We need an automatic vision measuring machine for customers who check stamped, moulded and machined parts all day and can't keep an operator at a manual microscope. It should see edges and surfaces through a motorised zoom of 0.7 to 4.5x, and take touch points on walls and steps in the same run. Travel is 400 x 300 x 200 mm, at 400 mm/s in the plane and 100 mm/s vertically. Error should stay within 3 + L/200 micrometres in the plane and 6 + L/200 in height (L in mm), in a normal measuring room that drifts by a few degrees. Parts with their fixtures weigh up to 30 kg, and many are small and loose. Keep force in hand on the vertical axis for another 2 kg of sensors.

It has to roll through a doorway 1 m wide and 2 m high, stand in a bay 1.4 m deep, and go up in a lift that we limit to 800 kg. The loading surface should be no higher than 900 mm. It runs from a 220 V, 10 A socket and talks to a PC that stands beside it. There must be an emergency stop at the front, and nothing may drop when the power goes.

We expect to sell 120 a year, and I want parts and assembly under about 15,000 euros. We have the usual machine builder's workshop for metalwork, painting, wiring and fitting, plus regular suppliers of castings, plastics, stone, optics, circuit boards and motion parts.

---

**What the numbers ask for**

A few micrometres over 400 mm means stiff, slow-to-warm structure and position read at the moving parts. The loose parts ask for a table that doesn't shake them. The doorway limits the width to 1 m. For speed I aim at 2 m/s², which reaches 400 mm/s in 40 mm.

**Move the camera or move the part**

The common layout moves the table under a fixed column. The glass with its side bars is 584 mm wide. Travelling 400 mm, it would sweep 984 mm before any covers, which leaves 8 mm a side in the doorway. It would also accelerate 30 kg of loose parts.

So the stage stands still and a bridge travels over it. Y is the bridge, X a carriage on its beam, and Z a slide with lens, camera and probe. The price is a heavy moving mass, estimated at 178 kg for bridge, carriage and slide.

**Stone where it measures, sheet where it shows**

Base, pillars and beam are granite, bought lapped with bonded inserts, so they expand alike and need no casting patterns. The base is 955 x 736 x 160 mm. All the granite weighs 402 kg, half of the lift's limit, so the stand is welded square tube.

The base rests on three jacks through rubber, because three points can't twist it. Two spare jacks stand 1 mm clear against tipping.

The stepped beam spans 600 mm between pillars. With the 39 kg of carriage and slide in the middle it sags about 0.6 micrometres in bending (383 N, I = 60 x 10⁶ mm⁴, E = 50 GPa).

Saddle and carriage plate are steel like the Z rails, so a few degrees don't bow the vertical guide.

**Pulling the bridge from its middle**

A screw beside one rail would be simpler to reach. But it would sit 333 mm off centre, and 178 kg at 2 m/s² needs 356 N. That makes a yaw moment of 119 N m on blocks 330 mm apart.

The screw therefore lies in the middle, under the stage. A steel channel ties the bridge's two feet together, and two spring-steel leaves, 20 x 1 mm, connect it to the nut. They pass thrust but bend with the screw's run-out up and down; sideways they are stiff. At the peak of 2,150 N each carries 74 MPa across its screw holes (1,075 N / 14.5 mm²).

**Drives against loads**

Linear motors would suit the accuracy but not the cost aim, so each axis has a ground ball screw, a servo motor and two profile rails. An open 0.1 micrometre scale closes the position loop. A temperature sensor is glued to the granite or steel that carries each scale.

- **Y:** 1.27 N m on a 10 mm lead gives about 715 N at 90 % efficiency, against 356 N plus friction and rotating parts. 400 mm/s is 2,400 rpm of the motor's 3,000.
- **X:** 360 N against 78 N for 39 kg.
- **Z:** 720 N on a 5 mm lead. The 7 kg slide and 2 kg of future sensors weigh 88 N. A spring-applied brake holds them without power.

The screws run in preloaded angular-contact pairs at the motor end and float at the other. The pairs stand 1 mm proud of their housings, so cap and lock nut always clamp the rings. The X and Z nuts have 0.4 mm of play in their housings and are tightened where they settle. Without it, height errors between screw and guide would load both.

At 400 mm/s the bridge carries about 17 J with its rotating parts. Peak thrust stops that in 7.9 mm, and there are 8 mm between limit sensor and buffers, so a delay of a few milliseconds already ends in the buffers. Two 20 J shock absorbers at each end also cover a dead drive.

**Light, lens and probe**

A lamp field under the whole glass would be large and less parallel. I use one collimated lamp on the bridge's tie instead. It already follows in Y, and a stepper with a screw of 25 mm lead makes it follow the lens in X.

A ring light of five rings by eight sectors lights surfaces. A 4:1 gear pair turns the zoom ring.

The stylus hangs 22 mm above the lens's focus and reaches the glass at the foot of Z. Its module pulls off a magnet for camera work beside tall steps.

**How 120 a year shapes the pieces**

That volume doesn't pay for moulds or press tools.

- **Covers:** DC01, mostly 1.5 mm, laser-cut, folded or rolled, and powder-coated.
- **Stand:** S235 tube, sawn, drilled and welded.
- **Drive housings, slide plate, lens and probe clamps:** milled 6061, with bearing seats bored in the housings.
- **Bridge feet:** steel plates and hollow shoes, ground on both bearing faces. The dark strip over each channel runs through the shoe.
- **Cable guides:** PA12 sintered from powder, as their keyholes would be awkward to mill.

At the saddle, the Z drive housing and the two shoes, one dowel sits in a hole and the other in a slot. The slot frees their distance by 0.5 mm either way and still holds the angle.

**Wiring that moves**

Cables rise beside the granite, roll in one chain for Y and another for X, and hang in free loops to the slide. The chains bend at 63 mm radius, 7.9 times the thickest cable. In the chains a divider parts the motor cables from all signals but the lamp's home sensor. The camera takes its power over its Ethernet cable, which saves a second cable through the crowded guides.

The stop button opens both channels of a safety relay. That drops the drives, the brake supply and the steppers.

**Putting it together and getting back in**

The stand is welded and coated, then takes the wired backplate, the base and the Y axis. Feet, tie, stage, beam, carriage and head follow. Tail bearings are pressed on at the bench, so no pressing force goes through the thrust bearings. Cabinet walls, doors and the apron's four panels go on last and come off with the bridge standing.

**Check against the brief**

- **Travel 400 x 300 x 200 mm:** met. The camera focuses only up to 177 mm above the glass, and the probe reaches 199. Their offset leaves 312 x 275 mm that both can reach.
- **Speeds:** met by motor speed, at 2,400 rpm in the plane and 1,200 on Z.
- **All-day use:** the life of screws, rails and moving cables is still to be worked out.
- **Zoom 0.7 to 4.5x:** met by the bought lens.
- **Touch points in the same run:** missed beside steps over 22 mm, where the stylus module must come off by hand. A changing rack or a retracting probe must be added.
- **Accuracy:** to be tested, with the room's drift corrected. Two degrees stretch 400 mm of glass scale by 6.4 micrometres (400 x 2 x 8 x 10⁻⁶ mm), and 5 are allowed, so the controller corrects the readings by the sensors at the scales and a thermometer on the part. An error of 0.1 degrees in each leaves 0.3 micrometres from the scale and 0.5 from a steel part (400 x 0.1 x 11.5 x 10⁻⁶ mm); a plastic part of that length can leave about 3. The thermometer comes in the box and plugs in beside the reset button. It lies on the part, or beside small ones, and is taken away before the run. The rest is to be tested. The single Y scale sits up to 532 mm from the stylus, where one arc second of yaw shows as 2.6 micrometres. The yaw must be mapped and corrected, or a second Y scale added on the right. Height, with 7 allowed over 200 mm, needs its own test.
- **30 kg on the stage:** shown for strength only with the load spread along the glass's middle, at 1.6 MPa of about 7 that annealed glass bears for long. Small feet and the free edges must be worked out before release. Bars and glass together sink by up to about 0.2 mm, so heights must be taken from the part's own datum after loading.
- **Small, loose parts:** not shown. The bridge's 356 N can jolt the 331 kg base on its rubber at 1.1 m/s². The sway must be worked out, and the acceleration lowered if parts creep.
- **2 kg of further sensors:** met for the drive. The mount is missing. It depends on which sensors are chosen, and they need their own opening in the sleeve, whose floor lets only lens, probe and the ring light's lead through.
- **Doorway and bay:** met without screens and light curtain, at 894 mm wide over the screw heads, 1,650 high, and 1,222 deep over the stop button. With them, the depth must still be checked once the stopping time is known.
- **Rolling:** met. On an uneven floor two diagonal castors could carry about 340 kg each, 90 more than common ones of this size are rated for. The four are therefore low machine castors for 400 kg each, half of the lift's limit. They are 90 mm high, as taller ones would raise the table.
- **800 kg:** met without screens and curtain, at 683 kg estimated piece by piece. The 650 specified must be corrected.
- **Loading height:** met, at 795 mm.
- **220 V, 10 A:** met, at an estimated 1,000 W of 2,200.
- **Separate PC:** met, with two network sockets in the rear wall.
- **Emergency stop, nothing drops:** met by relay and brake, which needs only 0.07 N m (88 N x 5 mm / 2π) on a 0.64 N m motor. Stopping distance and the slide's sink before the brake grips are to be tested.
- **15,000 euros:** not costed. Quotes and workshop hours must be added up first. Ball screws, a single following lamp and pieces without moulds serve it.

The slots beside the channel strips stay open. There the drives rely on limited torque and a following-error trip, which needs a safety test. A torque limit doesn't take the 17 J out of the moving bridge, so guarding is missed: screens at the sides and back and a light curtain in front must keep hands away while it runs. The stopping time has to be found first. It sets the curtain's distance, and with it how far forward the side screens reach. All of them must come off for the doorway and fit the bay, which has 178 mm of depth left.

The model below has neither screens nor curtain. Please hold its release until both are in, the stylus can clear tall steps without a hand, and the glass is worked out for small feet and at its free edges.

design.py (build123d, millimetres) builds the pieces and their assembly, and ends with product, the parts list, where each made piece names the folder of its shop programs. Its other words: bodies: what moves as one, the first standing still; joins: how the copies of a body hold; joints: a tree, each at 0 in the pose drawn; holds_by: the pair that keeps a setting, or hand, or load; stops: copies that meet at the end of a range; couples: gears, screws, belts and cables; cables: drawn only; order: each copy with the way it comes from, and how far; show: about six seconds of the product at work; carries: the load of its use; yearly: how many are made in a year; spec: the ratings, loads, sizes and flows of such a product; drives: what moves each axis; tools: tool points with their payload; unit: two parts of one bought reducer or screw; tolerances: datums, sizes and fits that matter, by piece. Part 1 of 6:

FILE: design.py
"""Moving-bridge vision measuring machine with touch probe, 400 x 300 x 200 mm of travel."""

import math
from functools import cache
from typing import NamedTuple

from build123d import *


SHEET, BEND_R, SEAM = 1.5, 1.5, 0.3  # cover sheet, its inside bend radius, and the gap at a welded corner
HOLLOW_RELIEF = 6  # slit along the bends at a hollow corner, welded shut
HEIGHT = 1650

# Apron round the stage
WIDTH, DEPTH, DECK_Z = 890, 1180, 795
APRON_H, APRON_ROUND, APRON_BEVEL = 212, 35, 45
OPEN_X, OPEN_FRONT, OPEN_REAR = 417, -442, 528  # the opening in the deck
APRON_LIP, GUSSET_T, GUSSET_Z, GUSSET_SLOT, GUSSET_SCREW_ZS = 30, 3, 660, 9, (675, 705)  # its front and rear are screwed to the deck posts
APRON_TONGUE_ZS, APRON_TONGUE_L, APRON_TAB_Y, APRON_TAB_RIM, APRON_TAB_PLAY = (680, 740), 18, -439.5, 6, 0.6  # each side slides onto a tongue in front
SIDE_SCREW_X, SIDE_SCREW_ZS = 430, (620, 750)  # and is screwed at the rear
BUTTON_X, STOP_X, THERMOMETER_X, BUTTON_Z, PANEL_HOLE = 312, 382, 200, 703, 22.3  # holes for 22 mm panel units, IEC 60947-5-1

# Cabinet
CAB_X, CAB_FRONT, CAB_REAR, CAB_Z, CAB_H = 437, -538, 575, 95, 487
RECESS_OUT, RECESS_IN, RECESS_DEEP = 260, 227, 26
DOOR_Y, DOOR_L, DOOR_GAP = 28, 662, 2
DOOR_H = CAB_H - DOOR_GAP  # it tilts out under the apron, and lifts off its hooks
DOOR_DEEP, JAMB = 17, 26
LATCH_PITCH, LATCH_Z, LATCH_W, LATCH_H = 540, 503, 56, 30
HOOK_PITCH, HOOK_T, HOOK_OUT, HOOK_FINGER, HOOK_TIP, HOOK_SLOT = 500, 4, 11.5, 4.4, 1.2, (9, 5.4)
MAGNET_Z, MAGNET_D, MAGNET_T, MAGNET_M, MAGNET_STUD = 470, 16, 4.5, 4, 16  # holds the door up while its screws are out
FAN_AT, INLET_AT, DATA_AT = (170, 265), (-260, 265), [(-150, 265), (-105, 265)]  # x, z on the rear wall
FAN_SIZE, FAN_T, FAN_PITCH, FAN_FLANGE = 120, 25, 105, 4
INLET_CUT, INLET_PITCH, INLET_FLANGE = (27.5, 47.5), 40, 3  # IEC 60320 C14 inlet with switch
VENT_SLOT, VENT_PITCH = 5, 10

# Stand, of 60 and 40 square tube
LEG_X, LEG_YS = 385, (-500, 540)
FOOT_D, FOOT_H, FOOT_M, FOOT_STUD = 80, 44, 16, 100
BIG, SMALL, TUBE_WALL, TUBE_R, STAND_M = 60, 40, 4, 6, 4
STAND_TOP, PLATE_T, PAD_PLATE, KEEPER_W, KEEPER_T = 440, 15, 50, 30, 6
CASTOR_IN, CASTOR_H, CASTOR_WHEEL, CASTOR_HOLES = (70, 105), 90, 63, (52, 62)
STAND_X, SILL_Z = LEG_X + BIG / 2, CAB_Z + PLATE_T
FLOOR_Z = SILL_Z + SMALL + SHEET
JACK_M, JACK_FLATS, JACK_HEAD, JACK_STEM, JACK_CHAMFER, JACK_SPIGOT = 16, 30, 10, 45, 1.5, (13.8, 10)
JACK_D, JACK_CAP_T, JACK_CAP_BORE, RUBBER_T = 50, 16, (14, 8), 5  # the cap stands still while the jack turns under it

# Granite base; its three supports lie about 22 % in from the edges
BASE_X, BASE_Y, BASE_TOP, BASE_T = (-410, 326), (-438, 517), 650, 160
BEARER_YS, JACK_XS = (-228, 307), (-245, -35, 175)
SEAT_DS, SEAT_DEEP = (52, 58), 12  # sockets under it: close on the three jacks that bear, wide on the two spare ones
LIFTING_M, LIFTING_DEEP, LIFTING_PITCH = 16, 30, (300, 680)  # inserts for eye bolts
MOTOR_SLOT = 5

# Stage
MID_X, GLASS_W, GLASS_REAR = -42, 462, 113
GLASS_T, REBATE, DECK_T, STAGE_GAP = 15, 14, 3, 3  # the stage stands free of the apron
GLASS_LAND, GLASS_CORNER, GLASS_SCREW_YS, GLASS_SCREW, GLASS_THREAD = 3, 4, (-320, 0), (6, 16), 17  # two nylon-tipped screws press it against the left bar
GLASS_FRONT = OPEN_FRONT + STAGE_GAP + GLASS_LAND
BAR_W = 75
BAR_T, LEVEL_GAP, LEVEL_PITCH = 25, 1, 30  # the bars stand on pairs of levelling screws
STAGE_W = GLASS_W + 2 * (BAR_W - REBATE)
STAGE_TIE_YS, STAGE_TIE_W, STAGE_TIE_T, POST_PITCH, POST_D = (-415, 180, 470), 40, 20, 430, 40
POST_H = DECK_Z - BAR_T - LEVEL_GAP - STAGE_TIE_T - BASE_TOP
STRIP_Z = 785.5  # the dark strips that roof the two channels
STRIP_EDGE, STRIP_SPACER, STRIP_SLOT = 24, 25, 11
STRIP_XS = {"left": (-399, -351), "right": (271, 397)}
DECK_RAIL_YS = (OPEN_FRONT - SHEET - SMALL / 2, OPEN_REAR + SHEET + SMALL / 2)
DECK_RAIL_Z = STRIP_Z - SHEET - STRIP_SPACER - SMALL / 2

# Bridge
BRIDGE_X, BRIDGE_Y = 410, 60  # half its width over the granite; the middle of its feet
PILLAR_XS = {"left": (-410, -340), "right": (260, 410)}
PILLAR_FOOT, PILLAR_HEAD = 270, 125
PLATE_XS = {"left": (-410, -303), "right": (219, 410)}
BLOCK_PLATE_L, BLOCK_PLATE_T, PLATE_NOTCH_X = 400, 22, 330  # ground on both faces
SHOE_TUBE, SHOE_WALL, SHOE_R, SHOE_H = 100, 8, 12, 98  # the tube, and its height once it is milled and ground
SHOE_FLOOR = SHOE_WALL - (SHOE_TUBE - SHOE_H) / 2
BEAM_FACE, BEAM_D, BEAM_Z, BEAM_H = 95, 100, 1020, 225
STEP_Y, STEP_Z = 135, 1164  # a step in the back of the beam takes the X chain
GROOVE_X, GROOVE_W, GROOVE_D = 356, 90, 14  # cable groove behind the right pillar and the beam
COMB_ZS, COMB_T, COMB_WEB, COMB_GRIP = (1035, 1150), 5, 3.5, 0.4  # rubber combs in that groove
GUIDE_WEB, GUIDE_PLAY, GUIDE_MOUTH, GUIDE_EAR = 1.5, 0.2, 0.8, 4  # guides carry the cables past the fixed covers, each in a keyhole
LEG_GUIDE_XS, LEG_GUIDE_ZS, SLOT_X, SLOT_Y = (400, 409.5), (745, 800), 405.5, 231
HEAD_GUIDE_X, HEAD_GUIDE_YS, HEAD_GUIDE_EAR, HEAD_GUIDE_SCREWS = 92, (-12, 24), (50, 45), [(58, 35), (72, 35)]
LEG_SIDE = [(-154, 789), (276, 789), (212, 1018), (0, 1018)]  # y, z
LEG_WINDOW = [(196, 842), (243, 842), (214, 945), (196, 945)]  # behind the end cap, to reach the cables
EARTH_WAY = (398, 35)  # where the right leg's earth lead passes the beam's pan
LEG_INNER = {"left": -337, "right": 253}
END_T = 3
CAP_FACE = [(51, 799), (257, 799), (199, 1066), (246, 1117), (202, 1326), (33, 1326), (12, 1299), (12, 1016)]  # y, z
CAP_BEVEL = 10
CAP_POST_D, CAP_SPIGOT, CAP_POST_THREAD = 10, (6, 2.8), (4, 10)
CAP_SCREWS = [(188, 1298), (40, 1298), (182, 1066), (36, 1066), (232, 822), (75, 822)]  # y, z
COVER_Y, LIP_Z, FASCIA_ZS = 9, 1029, (1045, 1258)
HOOD = [(COVER_Y, 1275), (71, 1334), (208, 1334), (250, 1116), (208, 1066), (208, 1036)]  # y, z
TAB = 30

# Cross tie, with the lamp that follows the camera under the glass
TIE_Y, TIE_W, TIE_H, TIE_WALL, TIE_L, TIE_SEAT = -45, 100, 30, 5, 590, 34
LINK_L, LINK_T, LINK_SCREW_YS = 50, 25, (-38, -23, -8)  # brings each leaf down to the height of the screw's axis
LEAF_W, LEAF_T, LEAF_FREE, LEAF_PITCH, CLAMP_T, LEAF_CAP_L, LEAF_CAP_T = 20, 1, 30, 88, 8, 40, 6
LAMP_RAIL_Y, LAMP_SCREW_Y, LAMP_LEAD, LAMP_SCREW_D = -70, -26, 25, 10
LAMP_PLATE_W, LAMP_PLATE_T, LAMP_END_T, LAMP_NUT_D = 44, 20, 10, 14
LAMP_D, LAMP_L, LAMP_RIM_D, LAMP_RIM, LAMP_LENS, LAMP_FLOOR = 36, 41, 44, 3, 30, 5
LAMP_HOME, LAMP_FLAG_Y, LAMP_FLAG_H, LAMP_LANES, LAMP_WAY = 188, -44, 6, (-7.5, -33), (5, 4)  # home sensor, and the cables' ways in the tie

# Head
HEAD_X, HEAD_Z = -20, 1014
HEAD_HALF, HEAD_UPPER_HALF, HEAD_FACE_HALF = 143, 125, 93
HEAD_FRONT, HEAD_KNEE_Z, HEAD_LEAN, HEAD_CROWN_R, HEAD_CORNER_R = -228, 1315, 16, 1950, 70
HEAD_CHAMFER = 1.1  # how far the chamfer falls back, and down, for each mm outward
CHEEK_RADII = (2300, 114)  # the crown and the corner, measured square to the chamfer
HEAD_REAR, HEAD_TAIL, TAIL_Z, NOTCH_Y, NOTCH_ZS = 98.5, 123.5, 1345, 6, (1278, 73)
SHOULDER, SHOULDER_ANGLE, SHOULDER_W = (HEAD_TAIL, 1435), 28, 37
HEAD_SCREW_ZS = (1067, 1164)
SADDLE_W, SADDLE_WEB, SADDLE_CLEAR, TONGUE_T, TONGUE_ZS = 160, 10, 64, 12, (1037, 1266)
CARRIAGE_BACK, CARRIAGE_T, CARRIAGE_W, CARRIAGE_ZS = 7, 14, 183, (1022, 1530)
RISER_L, RISER_H, BLOCK_SEAT_W = 172, 28, 38
HEAD_VENT_Z, HEAD_VENT_L = 1610, 70  # in the head's back, behind the Z motor
STANDOFF_M, STANDOFF_FLATS, STANDOFF_STUD, STANDOFF_DEEP, STANDOFF_X = 6, 10, 10, 12, 82
HEAD_TAB_X, HEAD_TAB_Z, HEAD_TAB_W, HEAD_TAB_T = 110, 1500, 24, 4
SLIDE_W, SLIDE_T, SLIDE_TOP = 124, 14, 1328
SLEEVE_Z, SLEEVE_H = 992, 135
SLEEVE_T = 2
SLEEVE_PLAN = [(80, -212), (118, -165), (118, -95)]  # its right half, from the head's middle

# Optics and probe
LENS_X, LENS_Y = -33, -135
LENS_Z, LENS_NOSE_L, LENS_ROOM = 962, 44, 2  # its focus, 92 below, lies 22 under the stylus; sleeve and ring light stand clear of lens and probe
LENS_NOSE, LENS_D, ZOOM_RING_D, ZOOM_RING_ZS, LENS_TOP, CAMERA_Z = 36, 40, 44, (1060, 1100), 1170, 1250
C_MOUNT = (25.4, 25.4 / 32, 4)  # 1 inch x 32 threads, 4 long
CLAMP_ZS, LENS_CLAMP_T, PROBE_CLAMP_T, SLIT, LUG = (1035, 1150), 20, 16, 2, 10
MODULE, GEAR_TEETH, PINION_TEETH, GEAR_FACE, GEAR_Z, BACKLASH = 1, 80, 20, 8, 1080, 0.1
GEAR_HUB, PINION_HUB, ZOOM_SHELF_T, ZOOM_MOTOR_Z = (64, 12), (15, 8), 3, 1100
ZOOM_RANGE, ZOOM_HOME = (-90, 90), -85
RING_D, RING_H = 150, 27
RING_TOP_T, RING_WALL, WINDOW_T, RING_EYE, RING_PCD, RING_LEAD_AT, RING_LEAD_D = 8, 4, 2, 46, 126, (-50, 0), 14
RING_RADII, RING_SECTORS = (30, 38, 46, 54, 62), 8  # of the LEDs
FOIL_T = 0.5  # insulates the ring board from its housing
PROBE_AT, PROBE_D, PROBE_ZS, STYLUS_TIP = (55, -160), 25, (917, 1000), 892
PROBE_SHANK, PROBE_MODULE, PROBE_GIVE = 14, 41, 5  # the module with the stylus pulls off its magnet, for camera work beside tall steps
STYLUS_SEAT = (14, (2, 4))  # the stylus lifts off this seat when it touches

# Electrical backplate, and the boards (u runs toward the front, v upward)
BACKPLATE_X, BACKPLATE_Y, BACKPLATE_L, BACKPLATE_T, BACKPLATE_FOOT = -60, 20, 700, 2, 40
BACKPLATE_H = STAND_TOP - BIG - FLOOR_Z
BOARD_T, LIGHT_BOARD, JUNCTION_BOARD, BOARD_EDGE, SPACER_H = 1.6, (130, 80), (76, 40), 4.5, 8
LIGHT_SOCKETS = {"supply": (46, 32), "link": (-30, 33), "ring": (-42, -33), "lamp": (-18, -33), "lamp home": (-2, -33), "zoom": (18, -33), "lamp motor": (44, -33)}
JUNCTION_SOCKETS = {"in": (-18, 13), "out": (18, 13), "scale": (-18, -14), "first": (3, -14), "second": (19, -14), "temperature": (-31, 13)}
SOCKET_H = 8
SERVO_CASE, CONTROLLER_CASE, FILTER_CASE, PLUG_H = (45, 150, 130), (150, 96, 36), (62, 44, 30), 10
SERVO_PLUGS = {"mains": (-11, 40, 10, 40), "motor": (-11, -20, 10, 30), "brake": (-11, -55, 10, 16), "command": (11, 30, 12, 40), "encoder": (11, -35, 12, 20)}  # u, v, width, height
CONTROLLER_PLUGS = {name: (36 * (k % 4) - 54, 34 - 68 * (k // 4), 28, 10) for k, name in enumerate(("Y", "X", "Z", "data", "signals", "lights", "limits", "supply"))}
FILTER_PLUGS = {"line": (22, 0, 8, 24), "load": (-22, 0, 8, 24)}
DIN_UNITS = {"Safety relay": (22.5, 99, 112, 4), "Contactor": (45, 77, 86, 4), "Breaker": (36, 85, 70, 2), "Terminal row": (62, 48, 40, 12)}  # width, height, depth, poles
SUPPLIES = {"Supply 24 V": ((159, 97, 30), (117, 77)), "Supply 12 V": ((78, 51, 28), (55, 0))}  # case and screw holes
INJECTOR_CASE = (26, 95, 70)  # puts the camera's supply on its Ethernet cable
INJECTOR_PLUGS = {"supply": (0, 36, 8, 12), "camera": (0, 8, 16, 14), "data": (0, -10, 16, 14)}  # a keyed two-pole plug and two RJ45 sockets, IEC 60603-7
DIN_W, DIN_H, DIN_L = 35, 7.5, 270  # EN 60715 top-hat rail
CHAIN_WS, CHAIN_H, CHAIN_R, CHAIN_PITCH, CHAIN_HOLES = {"Y": 86, "X": 56}, 20, 63, 20, 30  # bends the thickest cable to 7.9 diameters
CHAIN_DIVIDER, CHAIN_END_L, CHAIN_END_H, CHAIN_TEETH = 2, 20, 12, 20  # the cables are tied to teeth at both ends
TRAY_YS, TRAY_WALL, TRAY_SCREW_YS = (-150, 225), 45, (-135, 110, 210)  # its screws lie where the chain's bend never comes
TRUNKS = {"lamp home": 3, "lamp": 3, "lamp motor": 4.5, "Y scale": 4, "zoom": 4, "Z motor": 8, "X motor": 7, "ring": 5, "camera": 6, "signals": 8, "Z encoder": 6, "X encoder": 6, "X scale": 4}
PIN_D, PIN_L, PIN_TIGHT, PIN_RESIN = 6, 16, 0.01, 0.1  # dowels


class Guide(NamedTuple):
    """A profile rail and its block, in catalogue sizes."""
    width: float
    height: float
    screw: float
    sink: float
    top: float
    block_w: float
    block_l: float
    steel_l: float
    holes: tuple


class Drive(NamedTuple):
    """A ball screw with its nut, bearings and motor, and the sizes of the nut's housing."""
    d: float
    lead: float
    length: float
    nut: tuple  # body diameter, length, flange diameter, width over flats, bolt circle, screws
    journal: float
    stub: float
    bearing: tuple  # outside diameter, width
    tail: tuple  # bore, outside diameter, width
    motor_l: float
    height: float  # of the axis over its seat
    nut_block: tuple  # width, below the axis, above the axis, length


class End(NamedTuple):
    """What ends an axis beyond its travel: a limit sensor trips, and then the moving link meets two buffers."""
    limit: float
    overrun: float
    buffer: tuple  # diameter, reach from its stop, thread, height over the seat
    stop: tuple  # upright, heel, width, foot, height
    screws: tuple  # size, length, behind the upright, apart


GUIDE_15 = Guide(15, 15, 4, 5.3, 28, 34, 61.4, 39.4, (26, 26))
GUIDE_20 = Guide(20, 17.5, 5, 8.5, 30, 44, 77.5, 50.5, (36, 32))
RAIL_PITCH = 60
DRIVE_H, HOUSING_W, HOUSING_WALL, HOUSING_FLOOR, WINDOW_W, WINDOW_R = 31, 64, 10, 10, 46, 8.5
CAP_W, CAP_T, CAP_PITCH, TAIL_T, TAIL_EAR, NUT_FLANGE = 44, 6, 33, 16, 14, 10
BEARING_SHOULDER, PILOT_DEPTH, COUPLING_BORE, TAIL_WALL, TAIL_FLOAT, SLIP = 2.5, 4, 36, 5, 0.5, 0.02
PIN_SLOT, PIN_SLOT_DEEP = (PIN_D + 1, PIN_D + SLIP), 9  # length and width, and depth where it is blind; it frees the distance of two dowels and holds across it
BEARING_NIP = 1  # a thrust pair stands this proud of its housing and its journal, so that cap and lock nut clamp the narrowest pair
NUT_PLAY = {"Y": SLIP, "X": 0.4, "Z": 0.4}  # in their housings; the X and Z nuts settle on their screws before their flanges are tightened
SEAT_POSITION = 0.04  # tolerance zone of the X and Z bearing seats over their feet
CIRCLIPS = {8: (7.6, 0.8, 1.5), 10: (9.6, 1, 1.8), 15: (14.3, 1, 2.2)}  # groove, thickness and width by shaft, DIN 471
STEPPER_PILOT, ZOOM_SHAFT = 22, 5  # NEMA 11 and 17
SERVO_W, SERVO_PILOT, SERVO_PCD, SERVO_SHAFT = 60, 50, 70, 14  # the 60 mm servo flange
SERVO_SOCKETS, SERVO_SOCKET_OUT = {"encoder": 12, "motor": 42}, 42  # from the motor's rear, and from its axis
COUPLING_D, COUPLING_L, LOCK_L, STUB_L, MOTOR_REACH = 32, 34, 14, 15, 48
DRIVES = {
    "Y": Drive(20, 10, 430, (36, 54, 58, 44, 47, 6), 15, 12, (32, 9), (15, 32, 9), 115, DRIVE_H - MOTOR_SLOT, (60, 24, 24, 44)),
    "X": Drive(16, 10, 510, (28, 57, 48, 40, 38, 5), 12, 10, (28, 8), (10, 26, 8), 95, DRIVE_H, (52, 22, 33, 45)),
    "Z": Drive(12, 5, 280, (24, 40, 40, 30, 32, 4), 8, 6, (22, 7), (8, 22, 7), 116, DRIVE_H, (50, 18, 25, 30)),
}
TAIL_BEARINGS = {"Y": 6002, "X": 6000, "Z": 608}
TRAVEL = {"Y": (-180, 120), "X": (-210, 190), "Z": (-98, 102)}  # what it measures; at its foot the stylus touches the glass
ENDS = {  # between limit and buffers, peak thrust stops Y and X from full speed
    "Y": End(2, 10, (14, 26, 14, 41), (16, 44, 48, 15, 55), (8, 30, 12, 30)),  # two shock absorbers of 20 J for the bridge's 17 J
    "X": End(2, 7, (20, 15, 6, 39), (10, 30, 30, 12, 51), (5, 22, 6, 16)),  # rubber takes the carriage's 5 J in 7 mm
    "Z": End(1, 2, (15, 5, 4, 36), (10, 24, 24, 12, 45), (4, 20, 6, 12)),  # hard pads stop the slide within the probe's give
}
DAMPER_L, DAMPER_STROKE, DAMPER_ROD, DAMPER_NUT = 69, 12, 4.8, (17, 5)
RANGE = {axis: (low - ENDS[axis].overrun, high + ENDS[axis].overrun) for axis, (low, high) in TRAVEL.items()}
LAMP_RANGE = (TRAVEL["X"][0] - 4, TRAVEL["X"][1] + 4)
STRIKER_L = {"Y": BLOCK_PLATE_L, "X": SADDLE_W, "Z": RISER_L}  # the buffers meet these, and spare the guide blocks
GUIDE = {"Y": GUIDE_20, "X": GUIDE_15, "Z": GUIDE_15}
RAIL_L = {"Y": 760, "X": 600, "Z": 380, "Lamp": 468}
RAIL_GAUGE = {"Y": 666, "X": 150, "Z": 90}
BLOCK_PITCH = {"Y": 330, "X": 110, "Z": 110}
X_AXIS_Z, Z_BLOCKS_Z = 1140, 1248
SHOULDER_AT = {"Y": 252, "X": 214, "Z": 1452}  # where each screw bears on its fixed bearings
Z_NUT_Z = 1310
SENSOR_OUT, SENSOR_TOP, SENSOR_T, SENSOR_BRACKET, SENSOR_SLOT, SENSOR_EYE = 16, 17, 2, (40, 23, 48), 7, 8

CARRIAGE_FACE = CARRIAGE_BACK - CARRIAGE_T
SLIDE_BACK = CARRIAGE_FACE - GUIDE_15.top - RISER_H
SLIDE_FACE, SLIDE_Z = SLIDE_BACK - SLIDE_T, SLEEVE_Z + 4
PLATE_Z = BASE_TOP + GUIDE_20.top
SHOE_Z = PLATE_Z + BLOCK_PLATE_T
PILLAR_Z, TIE_Z = SHOE_Z + SHOE_H, SHOE_Z
LEAF_Z = TIE_Z - LINK_T - LEAF_T
LAMP_Z = TIE_Z + TIE_WALL + GUIDE_15.top
ZOOM_X = LENS_X + MODULE * (GEAR_TEETH + PINION_TEETH) / 2

# ISO metric screws: pitch (coarse, but for M14 x 1.5), clearance hole, counterbore. Those on moving links and drives go in with medium thread locker
PITCH = {2.5: 0.45, 3: 0.5, 4: 0.7, 5: 0.8, 6: 1, 8: 1.25, 10: 1.5, 14: 1.5, 16: 2}
CLEARANCE = {2.5: 2.9, 3: 3.4, 4: 4.5, 5: 5.5, 6: 6.6, 8: 9, 10: 11, 16: 17.5}
COUNTERBORE = {3: 6.5, 4: 8, 5: 10, 6: 11, 8: 15, 10: 18}
TAP_LEAD = {3: 1, 4: 1.2, 5: 1.5, 6: 2, 8: 2, 10: 2.5}
CAP, BUTTON, SUNK, GRUB = "ISO4762", "ISO7380", "ISO10642", "ISO4026"
CAP_HEAD = {2.5: 4.5, 3: 5.5, 4: 7, 5: 8.5, 6: 10, 8: 13, 10: 16}
EARTH_M, EARTH_STUD, STUD_FLANGE, WASHER_T, LUG_T = 5, 12, (6.5, 1), 1.2, 0.8
CLINCH = {3: (6.3, 4.2, 1.5), 4: (7.9, 5.4, 2), 5: (8.7, 6.4, 2)}  # body, shank and height of a self-clinching nut

UP, DOWN, RIGHT, LEFT, BACK, FRONT = (0, 0, 1), (0, 0, -1), (1, 0, 0), (-1, 0, 0), (0, 1, 0), (0, -1, 0)
SIDES = {"left": -1, "right": 1}
BOTH = (-1, 1)
ON_FLOOR = (Align.CENTER, Align.CENTER, Align.MIN)


# ---------------------------------------------------------------- where each copy stands

def frame(origin, z=UP, x=None):
    """A place whose z axis points the given way."""
    return Location(Plane(origin, x_dir=x or (BACK if z[0] else RIGHT), z_dir=z))


def grid(dx, dy, z=0):
    return [Pos(i * dx / 2, j * dy / 2, z) for i in (BOTH if dx else [0]) for j in (BOTH if dy else [0])]


def ring(diameter, angles, z=0):
    return [Rot(0, 0, a) * Pos(diameter / 2, 0, z) for a in angles]


def each(places, pattern):
    return [p * q for p in places for q in pattern]


def middle(span):
    return sum(span) / 2


def across(span):
    return span[1] - span[0]


def centred(size):
    return -size / 2, size / 2


def rail_holes(length):
    count = int((length - 12) // RAIL_PITCH) + 1
    return [(k - (count - 1) / 2) * RAIL_PITCH for k in range(count)]


def housing_length(axis):
    return 2 * DRIVES[axis].bearing[1] + LOCK_L + MOTOR_REACH


def housing_window(axis):
    return HOUSING_WALL - housing_length(axis), -2 * DRIVES[axis].bearing[1] - 4


def tail_pitch(axis):
    return DRIVES[axis].tail[1] + 21


def stroke(axis):
    """Half the length that the moving link sweeps between the buffers."""
    return (across(RANGE[axis]) + STRIKER_L[axis]) / 2


def lanes(names, gap=1):
    """Lays these cables, and a chain's divider, side by side."""
    widths = [TRUNKS.get(name, CHAIN_DIVIDER) + gap for name in names]
    return {name: sum(widths[:k]) + (widths[k] - sum(widths)) / 2 for k, name in enumerate(names)}


def guide_width(names):
    return sum(TRUNKS[name] + GUIDE_WEB for name in names) + GUIDE_WEB


class Screws(NamedTuple):
    """Like screws: each place is a head's seat, and grip is the length of shank above the tapped piece."""
    head: str
    d: float
    length: float
    grip: float
    places: list


class Pins(NamedTuple):
    """Like dowels: each place lies in the face of the piece that holds the pin, which stands so far proud of it."""
    holder: str
    proud: float
    places: list
    slot_in: str = ""  # the piece that takes the second pin in a slot


CORNERS = [(s, k) for s in BOTH for k in (0, 1)]
DIAGONALS = (45, 135, 225, 315)
STAND_Y = middle(LEG_YS)
END_RAIL_YS = [STAND_Y + s * (across(LEG_YS) - BIG + SMALL) / 2 for s in BOTH]
JACKS = [(JACK_XS[1], BEARER_YS[0]), (JACK_XS[0], BEARER_YS[1]), (JACK_XS[2], BEARER_YS[1]), (JACK_XS[0], BEARER_YS[0]), (JACK_XS[2], BEARER_YS[0])]
JACK_TOPS = [Pos(x, y, BASE_TOP - BASE_T + SEAT_DEEP - RUBBER_T - (k > 2)) for k, (x, y) in enumerate(JACKS)]  # the last two stand 1 mm clear, against tipping
DOORS = [frame((s * CAB_X, DOOR_Y, CAB_Z), (-s, 0, 0), (0, -s, 0)) for s in BOTH]
LATCHES = each(DOORS, [Pos(s * LATCH_PITCH / 2, LATCH_Z - CAB_Z) * Rot(180, 0, 0) for s in BOTH])
BACKPLATE = frame((BACKPLATE_X, BACKPLATE_Y, FLOOR_Z), LEFT, FRONT)
DIN = BACKPLATE * Pos(195, 58)
LAMP_MID = LENS_X + middle(TRAVEL["X"])
LEAF_XS, TIE_REAR = [MID_X + s * LEAF_PITCH / 2 for s in BOTH], TIE_Y + TIE_W / 2
LOOP_Z = TIE_Z + TIE_WALL + LAMP_WAY[1]
Y_NUT_Y = TIE_REAR + LEAF_FREE + DRIVES["Y"].nut_block[3]
GUSSET_X = LEG_X + (SMALL + GUSSET_T) / 2
LENS = Pos(LENS_X, LENS_Y)
ZOOM = Pos(ZOOM_X, LENS_Y)
CHAIN_RISE = 2 * CHAIN_R + CHAIN_H
Y_CHAIN_X, Y_CHAIN_END, X_CHAIN_Y = 372, 160, 166
TRAY_Z = PLATE_Z - CHAIN_END_H - CHAIN_RISE
STANDOFFS = {"Side standoff": HEAD_HALF - SHEET - CARRIAGE_W / 2, "Back standoff": HEAD_REAR - SHEET - CARRIAGE_BACK, "Tail standoff": HEAD_TAIL - SHEET - CARRIAGE_BACK}
CHAIN_RUNS = {"Y": (80, 110), "X": (115, 125)}
IN_LEG = ["Y scale", "zoom", "Z motor", "X motor", "ring", "camera", "signals", "Z encoder", "X encoder"]
IN_HEAD_GUIDE = {"left": ["X scale"], "right": ["zoom", "Z motor", "ring", "camera", "signals", "Z encoder"]}
CHAIN_LANES = {"Y": lanes(["lamp home", "lamp", "lamp motor", *IN_LEG[1:4], "divider", *IN_LEG[4:]]),  # a divider parts the motors' cables from the signals
               "X": lanes([*IN_HEAD_GUIDE["right"][:2], "divider", *IN_HEAD_GUIDE["right"][2:]])}
LEG_LANES, GROOVE_LANES = lanes(IN_LEG, GUIDE_WEB), lanes(IN_LEG, COMB_WEB)
HEAD_LANES = {name: HEAD_X + SIDES[side] * (HEAD_GUIDE_X + guide_width(names) / 2 + lane) for side, names in IN_HEAD_GUIDE.items() for name, lane in lanes(names, GUIDE_WEB).items()}
HUB_Z = GEAR_Z - GEAR_HUB[1] / 2
EARTHED = {  # a weld stud on each of these
    "Leg-1": frame((BIG / 2 - LEG_X, LEG_YS[0], 200), RIGHT),
    "Front shell-1": frame((-300, CAB_FRONT + SHEET, 265), BACK),
    "Rear shell-1": frame((-320, CAB_REAR - SHEET, 265), FRONT),
    **{f"Door-{k + 1}": door * Pos(0, 170, SHEET) for k, door in enumerate(DOORS)},
    "Apron front-1": frame((250, SHEET - DEPTH / 2, BUTTON_Z), BACK),
    "Leg plate-2": frame((BRIDGE_X, -10, 950), LEFT, FRONT),
    "Beam end plate-2": frame((BRIDGE_X, BEAM_FACE - DRIVE_H, X_AXIS_Z + 60), LEFT),
    "Head back-1": frame((HEAD_X, HEAD_REAR - SHEET, 1560), FRONT),
}
EARTH_SEATS = [place * Pos(0, 0, STUD_FLANGE[1]) for place in EARTHED.values()] + [BACKPLATE * Pos(338, 80)]

AT = {
    # stand
    "Corner plate": [frame((s * LEG_X, LEG_YS[k], CAB_Z + PLATE_T / 2), (0, 0, s * (2 * k - 1)), (-s, 0, 0)) for s, k in CORNERS],
    "Leg": [Pos(s * LEG_X, LEG_YS[k], middle((SILL_Z, STAND_TOP - BIG))) for s, k in CORNERS],
    "Sill": [frame((s * (STAND_X - SMALL / 2), STAND_Y, SILL_Z + SMALL / 2), BACK) for s in BOTH],
    "End rail": [frame((0, y, SILL_Z + SMALL / 2), RIGHT) for y in END_RAIL_YS],
    "Top rail": [frame((s * LEG_X, STAND_Y, STAND_TOP - BIG / 2), BACK) for s in BOTH],
    "Bearer": [frame((0, y, STAND_TOP - BIG / 2), RIGHT) for y in BEARER_YS],
    "Deck post": [Pos(s * LEG_X, y, middle((STAND_TOP, DECK_RAIL_Z - SMALL / 2))) for s in BOTH for y in DECK_RAIL_YS],
    "Deck rail": [frame((0, y, DECK_RAIL_Z), RIGHT) for y in DECK_RAIL_YS],
    "Pad plate": [Pos(x, y, STAND_TOP) for x, y in JACKS],
    "Latch keeper": each(LATCHES, [Pos(0, 0, STAND_X - CAB_X)]),
    "Door hook": [frame((s * STAND_X, DOOR_Y + k * HOOK_PITCH / 2, CAB_Z), (0, -s, 0), (s, 0, 0)) for s in BOTH for k in BOTH],
    "Levelling foot": [Pos(s * LEG_X, LEG_YS[k]) for s, k in CORNERS],
    "Foot nut": [Pos(s * LEG_X, LEG_YS[k], SILL_Z - PLATE_T - 8) for s, k in CORNERS],
    "Castor fork": [Pos(s * (LEG_X - CASTOR_IN[0]), LEG_YS[k] + (1 - 2 * k) * CASTOR_IN[1], CAB_Z) for s, k in CORNERS],
    "Door magnet": each(LATCHES, [Pos(0, LATCH_Z - MAGNET_Z, -SHEET)]),
    "Magnet nut": each(LATCHES, [Pos(0, LATCH_Z - MAGNET_Z, STAND_X + KEEPER_T - CAB_X)]),
    "Jack": each(JACK_TOPS, [Pos(0, 0, JACK_CAP_BORE[1] - JACK_CAP_T - JACK_SPIGOT[1])]),
    "Jack cap": JACK_TOPS,
    "Jack rubber": JACK_TOPS,
    "Jack nut": [Pos(x, y, STAND_TOP + PLATE_T) for x, y in JACKS],
    # cabinet and apron
    "Floor pan": [Pos(0, STAND_Y, FLOOR_Z)],
    "Front shell": [Pos(0, 0, CAB_Z)],
    "Rear shell": [Pos(0, 0, CAB_Z)],
    "Door": DOORS,
    "Door latch": LATCHES,
    "Apron front": [Pos(0, 0, DECK_Z)],
    "Apron rear": [Pos(0, 0, DECK_Z)],
    "Apron left": [Pos(-WIDTH / 2, 0, DECK_Z)],
    "Apron right": [Pos(WIDTH / 2, 0, DECK_Z)],
    "Front gusset": [Pos(s * GUSSET_X, 0, DECK_Z) for s in BOTH],
    "Rear gusset": [Pos(s * GUSSET_X, 0, DECK_Z) for s in BOTH],
    "Apron tab": [frame((s * GUSSET_X, APRON_TAB_Y, middle(APRON_TONGUE_ZS)), (0, -s, 0), (s, 0, 0)) for s in BOTH],
    "Reset button": [frame((BUTTON_X, -DEPTH / 2, BUTTON_Z), FRONT)],
    "Reset nut": [frame((BUTTON_X, SHEET - DEPTH / 2, BUTTON_Z), BACK)],
    "Stop guard": [frame((STOP_X, -DEPTH / 2, BUTTON_Z), FRONT)],
    "Stop body": [frame((STOP_X, -DEPTH / 2 - 2, BUTTON_Z), FRONT)],
    "Stop nut": [frame((STOP_X, SHEET - DEPTH / 2, BUTTON_Z), BACK)],
    "Thermometer socket": [frame((THERMOMETER_X, -DEPTH / 2, BUTTON_Z), FRONT)],
    "Thermometer nut": [frame((THERMOMETER_X, SHEET - DEPTH / 2, BUTTON_Z), BACK)],
    "Fan": [frame((FAN_AT[0], CAB_REAR - SHEET, FAN_AT[1]), FRONT)],
    "Mains inlet": [frame((INLET_AT[0], CAB_REAR, INLET_AT[1]), BACK, LEFT)],
    "Data socket": [frame((x, CAB_REAR, z), BACK) for x, z in DATA_AT],
    "Data socket nut": [frame((x, CAB_REAR - SHEET, z), FRONT) for x, z in DATA_AT],
    # electrics
    "Backplate": [BACKPLATE],
    "Servo drive": [BACKPLATE * Pos(u, 112) for u in (-300, -240, -180)],
    "Motion controller": [BACKPLATE * Pos(-50, 162)],
    "Light board": [BACKPLATE * Pos(-50, 56, SPACER_H)],
    "Supply 24 V": [BACKPLATE * Pos(140, 163)],
    "Supply 12 V": [BACKPLATE * Pos(290, 186)],
    "Mains filter": [BACKPLATE * Pos(292, 132)],
    "Earth stud": [EARTH_SEATS[-1] * Pos(0, 0, -BACKPLATE_T)],
    "Weld stud": list(EARTHED.values()),
    **{f"Earth {piece}": each(EARTH_SEATS, [Pos(0, 0, w)]) for piece, w in (("washer", 0), ("lug", WASHER_T), ("nut", WASHER_T + LUG_T))},
    "DIN rail": [DIN],
    "PoE injector": [DIN * Pos(-121, 0)],
    "Safety relay": [DIN * Pos(-95, 0)],
    "Contactor": [DIN * Pos(-45, 0)],
    "Breaker": [DIN * Pos(10, 0)],
    "Terminal row": [DIN * Pos(75, 0)],
    "Junction board": [frame((100, STEP_Y + SPACER_H, 1218), BACK, LEFT), frame((HEAD_X, CARRIAGE_BACK + SPACER_H, 1415), BACK),
                       frame((HEAD_X + 30, SLIDE_FACE - SPACER_H, 1215), FRONT, UP)],
    "Y chain": [frame((Y_CHAIN_X, Y_CHAIN_END - CHAIN_RUNS["Y"][1], TRAY_Z), UP, BACK)],
    "Chain tray": [Pos(BASE_X[1], middle(TRAY_YS), TRAY_Z)],
    "X chain": [Pos(HEAD_X - CHAIN_RUNS["X"][1], X_CHAIN_Y, STEP_Z)],
    "Chain arm": [Pos(HEAD_X - CHAIN_END_L / 2, 0, TONGUE_ZS[1] + TONGUE_T / 2)],
    "Leg guide": [Pos(SLOT_X, SLOT_Y, LEG_GUIDE_ZS[0])],
    "Left head guide": [Pos(HEAD_X, 0, TONGUE_ZS[1])],
    "Right head guide": [Pos(HEAD_X, 0, TONGUE_ZS[1])],
    # base and stage
    "Granite base": [Pos(0, 0, BASE_TOP)],
    "Left strip": [Pos(middle(STRIP_XS["left"]), middle(DECK_RAIL_YS), STRIP_Z)],
    "Right strip": [Pos(middle(STRIP_XS["right"]), middle(DECK_RAIL_YS), STRIP_Z)],
    "Stage post": [Pos(MID_X + s * POST_PITCH / 2, y, BASE_TOP) for y in STAGE_TIE_YS for s in BOTH],
    "Stage tie": [Pos(MID_X, y, BASE_TOP + POST_H) for y in STAGE_TIE_YS],
    "Left stage bar": [Pos(MID_X - STAGE_W / 2, 0, DECK_Z)],
    "Right stage bar": [Pos(MID_X + STAGE_W / 2, 0, DECK_Z)],
    "Stage glass": [Pos(MID_X - 0.5, middle((GLASS_FRONT, GLASS_REAR)), DECK_Z - GLASS_T)],
    "Glass screw": [frame((MID_X + GLASS_W / 2 - 1, y, DECK_Z - GLASS_T / 2), RIGHT) for y in GLASS_SCREW_YS],
    "Rear deck": [Pos(MID_X, middle((GLASS_REAR, OPEN_REAR - STAGE_GAP)), DECK_Z - DECK_T)],
    # bridge
    "Link block": [Pos(x, TIE_REAR - LINK_L / 2, TIE_Z - LINK_T) for x in LEAF_XS],
    "Cross tie": [Pos(MID_X, TIE_Y, TIE_Z)],
    "Nut leaf": [Pos(x, TIE_REAR, LEAF_Z) for x in LEAF_XS],
    "Leaf clamp": [Pos(x, TIE_REAR - LINK_L / 2, LEAF_Z - CLAMP_T) for x in LEAF_XS],
    "Leaf cap": [Pos(x, TIE_REAR + LEAF_FREE + LEAF_CAP_L / 2, LEAF_Z + LEAF_T) for x in LEAF_XS],
    "Lamp rail": [Pos(LAMP_MID, LAMP_RAIL_Y, TIE_Z + TIE_WALL)],
    "Lamp block": [Pos(LENS_X, LAMP_RAIL_Y, TIE_Z + TIE_WALL)],
    "Lamp end plate": [frame((LAMP_MID + s * (across(LAMP_RANGE) + GUIDE_15.block_l + LAMP_END_T) / 2, LAMP_SCREW_Y, LAMP_Z + LAMP_PLATE_T / 2), RIGHT) for s in BOTH],
    "Lamp carriage": [Pos(LENS_X, LENS_Y, LAMP_Z)],
    "Lamp nut": [frame((LENS_X + LAMP_PLATE_W / 2, LAMP_SCREW_Y, LAMP_Z + LAMP_PLATE_T / 2), RIGHT)],
    "Lamp barrel": [Pos(LENS_X, LENS_Y, LAMP_Z + LAMP_PLATE_T)],
    "Lamp LED": [Pos(LENS_X, LENS_Y, LAMP_Z + LAMP_PLATE_T - LAMP_L + LAMP_FLOOR)],
    "Lamp lens": [Pos(LENS_X, LENS_Y, LAMP_Z + LAMP_PLATE_T)],
    "Lamp home sensor": [Pos(LENS_X + LAMP_HOME + SENSOR_EYE, LAMP_FLAG_Y, TIE_Z + TIE_WALL)],
    "Lamp flag spacer": [frame((LENS_X, LAMP_FLAG_Y, LAMP_Z), DOWN)],
    "Granite beam": [Pos(0, BEAM_FACE, BEAM_Z)],
    "Cable comb": [Pos(GROOVE_X, BEAM_FACE + BEAM_D - GROOVE_D / 2, z) for z in COMB_ZS],
    "Beam pan": [Pos(0, 0, BEAM_Z)],
    "Beam fascia": [frame((0, COVER_Y, middle(FASCIA_ZS)), BACK)],
    "Beam hood": [Pos(0, 0, BEAM_Z)],
    "Leg plate": [Pos(s * (BRIDGE_X + END_T / 2), 0, DECK_Z) for s in BOTH],
    "Beam end plate": [Pos(s * (BRIDGE_X + END_T / 2), 0, BEAM_Z) for s in BOTH],
    "Cap post": [frame((s * (BRIDGE_X + END_T), y, z), (s, 0, 0)) for s in BOTH for y, z in CAP_SCREWS],
    # carriage and slide
    "Saddle": [frame((HEAD_X, BEAM_FACE, X_AXIS_Z), FRONT)],
    "Carriage plate": [frame((HEAD_X, CARRIAGE_FACE, middle(CARRIAGE_ZS)), FRONT, UP)],
    "Head face": [Pos(HEAD_X, 0, HEAD_Z)],
    "Head back": [Pos(HEAD_X, 0, HEAD_Z)],
    "Side standoff": [frame((HEAD_X + s * CARRIAGE_W / 2, CARRIAGE_BACK - CARRIAGE_T / 2, z), (s, 0, 0)) for s in BOTH for z in HEAD_SCREW_ZS],
    "Back standoff": [frame((HEAD_X + s * STANDOFF_X, CARRIAGE_BACK, HEAD_TAB_Z), BACK) for s in BOTH],
    "Tail standoff": [frame((HEAD_X + s * STANDOFF_X, CARRIAGE_BACK, TAIL_Z + 20), BACK) for s in BOTH],
    "Head tab": [frame((HEAD_X + s * HEAD_TAB_X, HEAD_REAR - SHEET, HEAD_TAB_Z), FRONT, (s, 0, 0)) for s in BOTH],
    "Riser": [frame((HEAD_X + s * RAIL_GAUGE["Z"] / 2, SLIDE_BACK + RISER_H, Z_BLOCKS_Z), FRONT, UP) for s in BOTH],
    "Slide plate": [frame((HEAD_X, SLIDE_BACK, middle((SLIDE_Z, SLIDE_TOP))), FRONT, UP)],
    "Sleeve": [Pos(HEAD_X, 0, SLEEVE_Z)],
    "Lens clamp": [LENS * Pos(0, 0, z) for z in CLAMP_ZS],
    "Lens barrel": [LENS * Pos(0, 0, LENS_Z)],
    "Zoom ring": [LENS * Pos(0, 0, ZOOM_RING_ZS[0])],
    "Camera": [LENS * Pos(0, 0, CAMERA_Z)],
    "Zoom gear": [LENS * Pos(0, 0, GEAR_Z)],
    "Zoom pinion": [ZOOM * Pos(0, 0, GEAR_Z) * Rot(0, 0, 180 / PINION_TEETH)],
    "Zoom bracket": [ZOOM * Pos(0, 0, ZOOM_MOTOR_Z)],
    "Zoom motor": [ZOOM * frame((0, 0, ZOOM_MOTOR_Z), DOWN)],
    "Zoom home sensor": [frame((LENS_X - SENSOR_EYE, SLIDE_FACE, HUB_Z), FRONT, LEFT)],
    "Probe clamp": [Pos(*PROBE_AT, PROBE_ZS[1] + PROBE_CLAMP_T / 2)],
    "Touch probe": [Pos(*PROBE_AT, PROBE_ZS[0])],
    "Ring light body": [LENS * Pos(0, 0, SLEEVE_Z)],
    "Ring foil": [LENS * frame((0, 0, SLEEVE_Z - RING_TOP_T), DOWN)],
    "Ring board": [LENS * frame((0, 0, SLEEVE_Z - RING_TOP_T - FOIL_T), DOWN)],
    "Ring window": [LENS * Pos(0, 0, SLEEVE_Z - RING_H)],
}

for side, s in SIDES.items():
    name, x = side.title(), middle(PILLAR_XS[side])
    AT[f"{name} block plate"] = [Pos(MID_X + s * RAIL_GAUGE["Y"] / 2, BRIDGE_Y, PLATE_Z)]
    AT[f"{name} shoe"] = [frame((x, BRIDGE_Y, SHOE_Z + SHOE_H / 2), BACK)]
    AT[f"{name} pillar"] = [Pos(x, BRIDGE_Y, PILLAR_Z)]
    AT[f"{name} leg cover"] = [Pos(LEG_INNER[side], 0, DECK_Z)]
    AT[f"{name} end cap"] = [Pos(s * WIDTH / 2, 0, BEAM_Z)]
    AT[f"{name} cap rim"] = [Pos(s * middle((BRIDGE_X + END_T, WIDTH / 2 - CAP_BEVEL)), 0, BEAM_Z)]
    AT[f"{name} head side"] = AT[f"{name} cheek"] = [Pos(HEAD_X, 0, HEAD_Z)]
AT["Lamp motor"] = AT["Lamp screw"] = [AT["Lamp end plate"][1] * Pos(0, 0, LAMP_END_T / 2) * Rot(0, 180, 0)]
AT["Lamp inner ring"] = AT["Lamp outer ring"] = [AT["Lamp end plate"][0] * Pos(0, 0, -LAMP_END_T / 2)]
AT |= {"Castor wheel": AT["Castor fork"], "Stop head": AT["Stop body"], "Zoom rotor": AT["Zoom motor"], "Probe module": AT["Touch probe"], "Stylus": AT["Touch probe"], "Glass screw tip": AT["Glass screw"]}
AT |= {f"{axis} chain end": each(AT[f"{axis} chain"], [Pos(runs[1], 0, CHAIN_RISE)]) for axis, runs in CHAIN_RUNS.items()}

# Each axis: the middle of its blocks on their seat (x along the travel, z off the seat), its screw, and its nut
SEAT = {"Y": frame((MID_X, BRIDGE_Y, BASE_TOP), UP, BACK), "X": frame((HEAD_X, BEAM_FACE, X_AXIS_Z), FRONT), "Z": frame((HEAD_X, CARRIAGE_FACE, Z_BLOCKS_Z), FRONT, UP)}
SCREW_AT = {"Y": frame((MID_X, SHOULDER_AT["Y"], BASE_TOP + DRIVES["Y"].height), FRONT, RIGHT),
            "X": frame((SHOULDER_AT["X"], BEAM_FACE - DRIVE_H, X_AXIS_Z), LEFT, DOWN),
            "Z": frame((HEAD_X, CARRIAGE_FACE - DRIVE_H, SHOULDER_AT["Z"]), DOWN, RIGHT)}
NUT_AT = {"Y": SHOULDER_AT["Y"] - Y_NUT_Y, "X": SHOULDER_AT["X"] - HEAD_X, "Z": SHOULDER_AT["Z"] - Z_NUT_Z}
# the faces that carry the read head and the limit flag: offset across the seat, and whether they look outward
FLANKS = {"Y": (MID_X - PLATE_XS["left"][1], -1), "X": ((RAIL_GAUGE["X"] - BLOCK_SEAT_W) / 2, -1), "Z": ((RAIL_GAUGE["Z"] + BLOCK_SEAT_W) / 2, 1)}
SCREWS, PINS, SENSOR_SCREWS = {}, {}, [Pos(u, 0, 8) for u in (3, 13)]
BEDS = {"Y": "Granite base", "X": "Granite beam", "Z": "Carriage plate"}
for axis, drive in DRIVES.items():
    guide, seat, screw, (flank, outward), end = GUIDE[axis], SEAT[axis], SCREW_AT[axis], FLANKS[axis], ENDS[axis]
    centre = seat * Pos(middle(TRAVEL[axis]), 0, 0)
    rails = AT[f"{axis} rail"] = each([centre], grid(0, RAIL_GAUGE[axis]))
    blocks = AT[f"{axis} block"] = each([seat], grid(BLOCK_PITCH[axis], RAIL_GAUGE[axis]))
    stops = AT[f"{axis} stop"] = [rail * Rot(0, 0, a) * Pos(stroke(axis) + end.buffer[1], 0, 0) for a in (180, 0) for rail in rails]
    AT[f"{axis} buffer"] = each(stops, [frame((0, 0, end.buffer[3]), LEFT)])
    brackets = AT[f"{axis} sensor bracket"] = [seat * Pos(0, s * flank, 0) * Rot(0, 0, 90 - 90 * s * outward) for s in (1, -1)]
    track = flank + outward * SENSOR_OUT
    AT[f"{axis} read head"] = [brackets[0] * Pos(0, SENSOR_OUT, SENSOR_TOP)]
    AT[f"{axis} scale"] = [centre * Pos(0, track, 0)]
    limits = AT[f"{axis} limit sensor"] = [centre * Pos(0, -track, 0) * Rot(0, 0, a) * Pos((across(TRAVEL[axis]) + SENSOR_BRACKET[0]) / 2 + end.limit + SENSOR_EYE, 0, 0) for a in (180, 0)]
    AT[f"{axis} ball screw"] = AT[f"{axis} drive housing"] = AT[f"{axis} bearing cap"] = [screw]
    nut = AT[f"{axis} ball nut"] = AT[f"{axis} nut housing"] = [screw * Pos(0, 0, NUT_AT[axis])]
    AT[f"{axis} thrust inner ring"] = AT[f"{axis} thrust outer ring"] = [screw * Pos(0, 0, -k * drive.bearing[1]) for k in (1, 2)]
    AT[f"{axis} lock nut"] = [screw * Pos(0, 0, -2 * drive.bearing[1])]
    coupling = AT[f"{axis} coupling"] = [screw * Pos(0, 0, -2 * drive.bearing[1] - LOCK_L - 1)]
    motor = AT[f"{axis} motor"] = AT[f"{axis} rotor"] = [screw * Pos(0, 0, -housing_length(axis)) * Rot(0, 0, 180 * (axis == "Z"))]
    tail = AT[f"{axis} tail block"] = AT[f"{axis} tail inner ring"] = AT[f"{axis} tail outer ring"] = [screw * Pos(0, 0, drive.length)]
    AT[f"{axis} circlip"] = [screw * Pos(0, 0, drive.length + drive.tail[2])]
    m, (stop_m, stop_l, behind, apart) = drive.nut[5], end.screws
    PINS |= {  # the second rail is the master: it lies against its pins, and the first is set parallel to it
        f"{axis} rail pin": Pins(BEDS[axis], 3.5, each(rails[1:], [Pos(s * (RAIL_L[axis] / 2 - 40), -(guide.width + PIN_D) / 2) for s in BOTH])),
        f"{axis} housing pin": Pins(BEDS[axis], 8, [screw * frame((0, -DRIVE_H, middle(housing_window(axis)) + s * 14), BACK) for s in BOTH], "Z drive housing" if axis == "Z" else ""),
    }
    SCREWS |= {
        f"{axis} rail screw": Screws(CAP, guide.screw, 20, guide.height - guide.sink, each(rails, [Pos(u, 0, guide.height - guide.sink) for u in rail_holes(RAIL_L[axis])])),
        f"{axis} stop screw": Screws(CAP, stop_m, stop_l, end.stop[3], each(stops, [Pos(end.stop[0] + behind, s * apart / 2, end.stop[3]) for s in BOTH])),
        f"{axis} limit screw": Screws(CAP, 4, 16, 8, each(limits, SENSOR_SCREWS)),
        f"{axis} bracket screw": Screws(CAP, 4, 10, SENSOR_T, each(brackets, [frame((s * 12, SENSOR_T, 40), BACK) for s in BOTH])),
        f"{axis} read head screw": Screws(CAP, 3, 8, SENSOR_T, each(AT[f"{axis} read head"], grid(24, 0, SENSOR_T))),
        f"{axis} housing screw": Screws(CAP, 5, 20, HOUSING_FLOOR, [screw * frame((s * 16, HOUSING_FLOOR - DRIVE_H, middle(housing_window(axis)) + k * 12), BACK) for s in BOTH for k in BOTH]),
        f"{axis} cap screw": Screws(CAP, 4, 14, CAP_T + BEARING_NIP, each([screw], grid(CAP_PITCH, CAP_PITCH, CAP_T))),
        f"{axis} motor screw": Screws(CAP, 5, 16, 8, each([motor[0] * Rot(180, 0, 0)], ring(SERVO_PCD, DIAGONALS, 8))),
        f"{axis} tail screw": Screws(CAP, 5, 25, TAIL_EAR, each(tail, [frame((s * tail_pitch(axis) / 2, TAIL_EAR - drive.height, TAIL_T / 2), BACK) for s in BOTH])),
        f"{axis} coupling screw": Screws(CAP, 3, 12, 4.5, each(coupling, [frame((11.5, 4, z), BACK) for z in (-5.5, 5.5 - COUPLING_L)])),
        f"{axis} nut screw": Screws(CAP, m, 20, NUT_FLANGE, each([nut[0] * Rot(180, 0, 0)], ring(drive.nut[4], DIAGONALS, NUT_FLANGE))),
    }


def nut_top(axis, pitch, zs, grip):
    """Places of the screws that hold a nut housing by its top."""
    return each(AT[f"{axis} nut housing"], [frame((s * pitch / 2, DRIVES[axis].nut_block[2] + grip, z), BACK) for s in BOTH for z in zs])


def on_blocks(blocks, guide, grip):
    return each(blocks, grid(*guide.holes, guide.top + grip))


def board_holes(size):
    return grid(size[0] - 2 * BOARD_EDGE, size[1] - 2 * BOARD_EDGE if size == LIGHT_BOARD else 0)


JAMB_YS = [DOOR_Y + k * (DOOR_L / 2 + DOOR_GAP - JAMB / 2) for k in BOTH]
SHOE_BOLTS, SHOE_PINS, PILLAR_PINS, BEAM_SCREW_YS = {"left": 30, "right": 110}, 200, 180, (115, 165)
AT["Y buffer rod"], AT["Y buffer nut"] = AT["Y buffer"], each(AT["Y buffer"], [Pos(0, 0, -ENDS["Y"].stop[0]) * Rot(180, 0, 0)])
BAR_SEATS = each(AT["Stage tie"], grid(STAGE_W - BAR_W + REBATE, 0, STAGE_TIE_T))
SADDLE_TOP = SADDLE_CLEAR + SADDLE_WEB
AT["Light board spacer"] = each(AT["Light board"], [p * Pos(0, 0, -SPACER_H) for p in board_holes(LIGHT_BOARD)])
AT["Junction spacer"] = each(AT["Junction board"], [p * Pos(0, 0, -SPACER_H) for p in board_holes(JUNCTION_BOARD)])
# on the granite or steel that carries each scale: at the end of the Y scale, and beside the junction boards of bridge and carriage
AT["Temperature sensor"] = [AT["Y scale"][0] * Pos(across(TRAVEL["Y"]) / 2 + 36, 0, 0)] + [board * Pos(-52, 0, -SPACER_H) for board in AT["Junction board"][:2]]
SCREWS |= {
    "Castor screw": Screws(CAP, 8, 16, 3, each(AT["Castor fork"], [p * Rot(180, 0, 0) for p in grid(*CASTOR_HOLES, -3)])),
    "Floor screw": Screws(BUTTON, STAND_M, 8, SHEET, [Pos(s * (STAND_X - SMALL / 2), STAND_Y + k * 400, FLOOR_Z) for s in BOTH for k in (-1, 0, 1)]),
    "Shell screw": Screws(BUTTON, STAND_M, 8, SHEET, [frame((s * (STAND_X + SHEET), y, z), (s, 0, 0)) for y in JAMB_YS for s in BOTH for z in (SILL_Z + SMALL / 2, STAND_TOP - BIG / 2)]),
    "Latch screw": Screws(BUTTON, 6, 16, CAB_X - STAND_X - KEEPER_T - 8, each(LATCHES, [Pos(0, 0, -8)])),
    "Fan screw": Screws(BUTTON, 4, 12, SHEET + FAN_FLANGE, each([AT["Fan"][0] * Rot(180, 0, 0)], grid(FAN_PITCH, FAN_PITCH, SHEET))),
    "Inlet screw": Screws(SUNK, 3, 10, INLET_FLANGE + SHEET, each(AT["Mains inlet"], grid(INLET_PITCH, 0, INLET_FLANGE))),
    "Backplate screw": Screws(CAP, 5, 10, BACKPLATE_T, [Pos(BACKPLATE_X + 26, BACKPLATE_Y + u, FLOOR_Z + BACKPLATE_T) for u in (-325, 0, 335)]),
    "Backplate top screw": Screws(CAP, STAND_M, 8, BACKPLATE_T, [frame((BACKPLATE_X + 26, y, STAND_TOP - BIG - BACKPLATE_T), DOWN) for y in BEARER_YS]),
    "Drive screw": Screws(CAP, 4, 8, 3, each(AT["Servo drive"], grid(0, 166, 3)) + each(AT["Motion controller"], grid(166, 0, 3)) + each(AT["Mains filter"], grid(78, 0, 3))),
    "Supply screw": Screws(CAP, 3, 5, BACKPLATE_T, [p * Rot(180, 0, 0) for p in each(AT["Supply 24 V"], grid(*SUPPLIES["Supply 24 V"][1], -BACKPLATE_T)) + each(AT["Supply 12 V"], grid(*SUPPLIES["Supply 12 V"][1], -BACKPLATE_T))]),
    "DIN rail screw": Screws(BUTTON, 4, 6, 1, each([DIN], grid(DIN_L - 20, 0, 1))),
    "Light board screw": Screws(CAP, 3, 14, SPACER_H + BOARD_T, each(AT["Light board spacer"], [Pos(0, 0, SPACER_H + BOARD_T)])),
    "Junction screw": Screws(CAP, 3, 16, SPACER_H + BOARD_T, each(AT["Junction spacer"], [Pos(0, 0, SPACER_H + BOARD_T)])),
    "Tray screw": Screws(CAP, 5, 12, SHEET, [frame((BASE_X[1] + SHEET, y, TRAY_Z + TRAY_WALL - 12), RIGHT) for y in TRAY_SCREW_YS]),
    "Y chain screw": Screws(CAP, 3, 6, 2, each(AT["Y chain"], [Pos(CHAIN_RUNS["Y"][0] + 8, s * CHAIN_HOLES / 2, 2) for s in BOTH])),
    "X chain screw": Screws(CAP, 3, 10, 2, each(AT["X chain"], [Pos(CHAIN_RUNS["X"][0] + 8, s * CHAIN_HOLES / 2, 2) for s in BOTH])),
    **{f"{axis} chain end screw": Screws(CAP, 4, length, 7, each(AT[f"{axis} chain end"], [frame((-CHAIN_END_L / 2, v, CHAIN_END_H - 7), DOWN) for v in centred(CHAIN_HOLES)])) for axis, length in (("Y", 14), ("X", 12))},
    "Leg guide screw": Screws(BUTTON, 4, 10, GUIDE_EAR, [frame((BRIDGE_X + GUIDE_EAR, BRIDGE_Y + PILLAR_FOOT / 2 - 14, LEG_GUIDE_ZS[0] + z), RIGHT) for z in (10, 28)]),
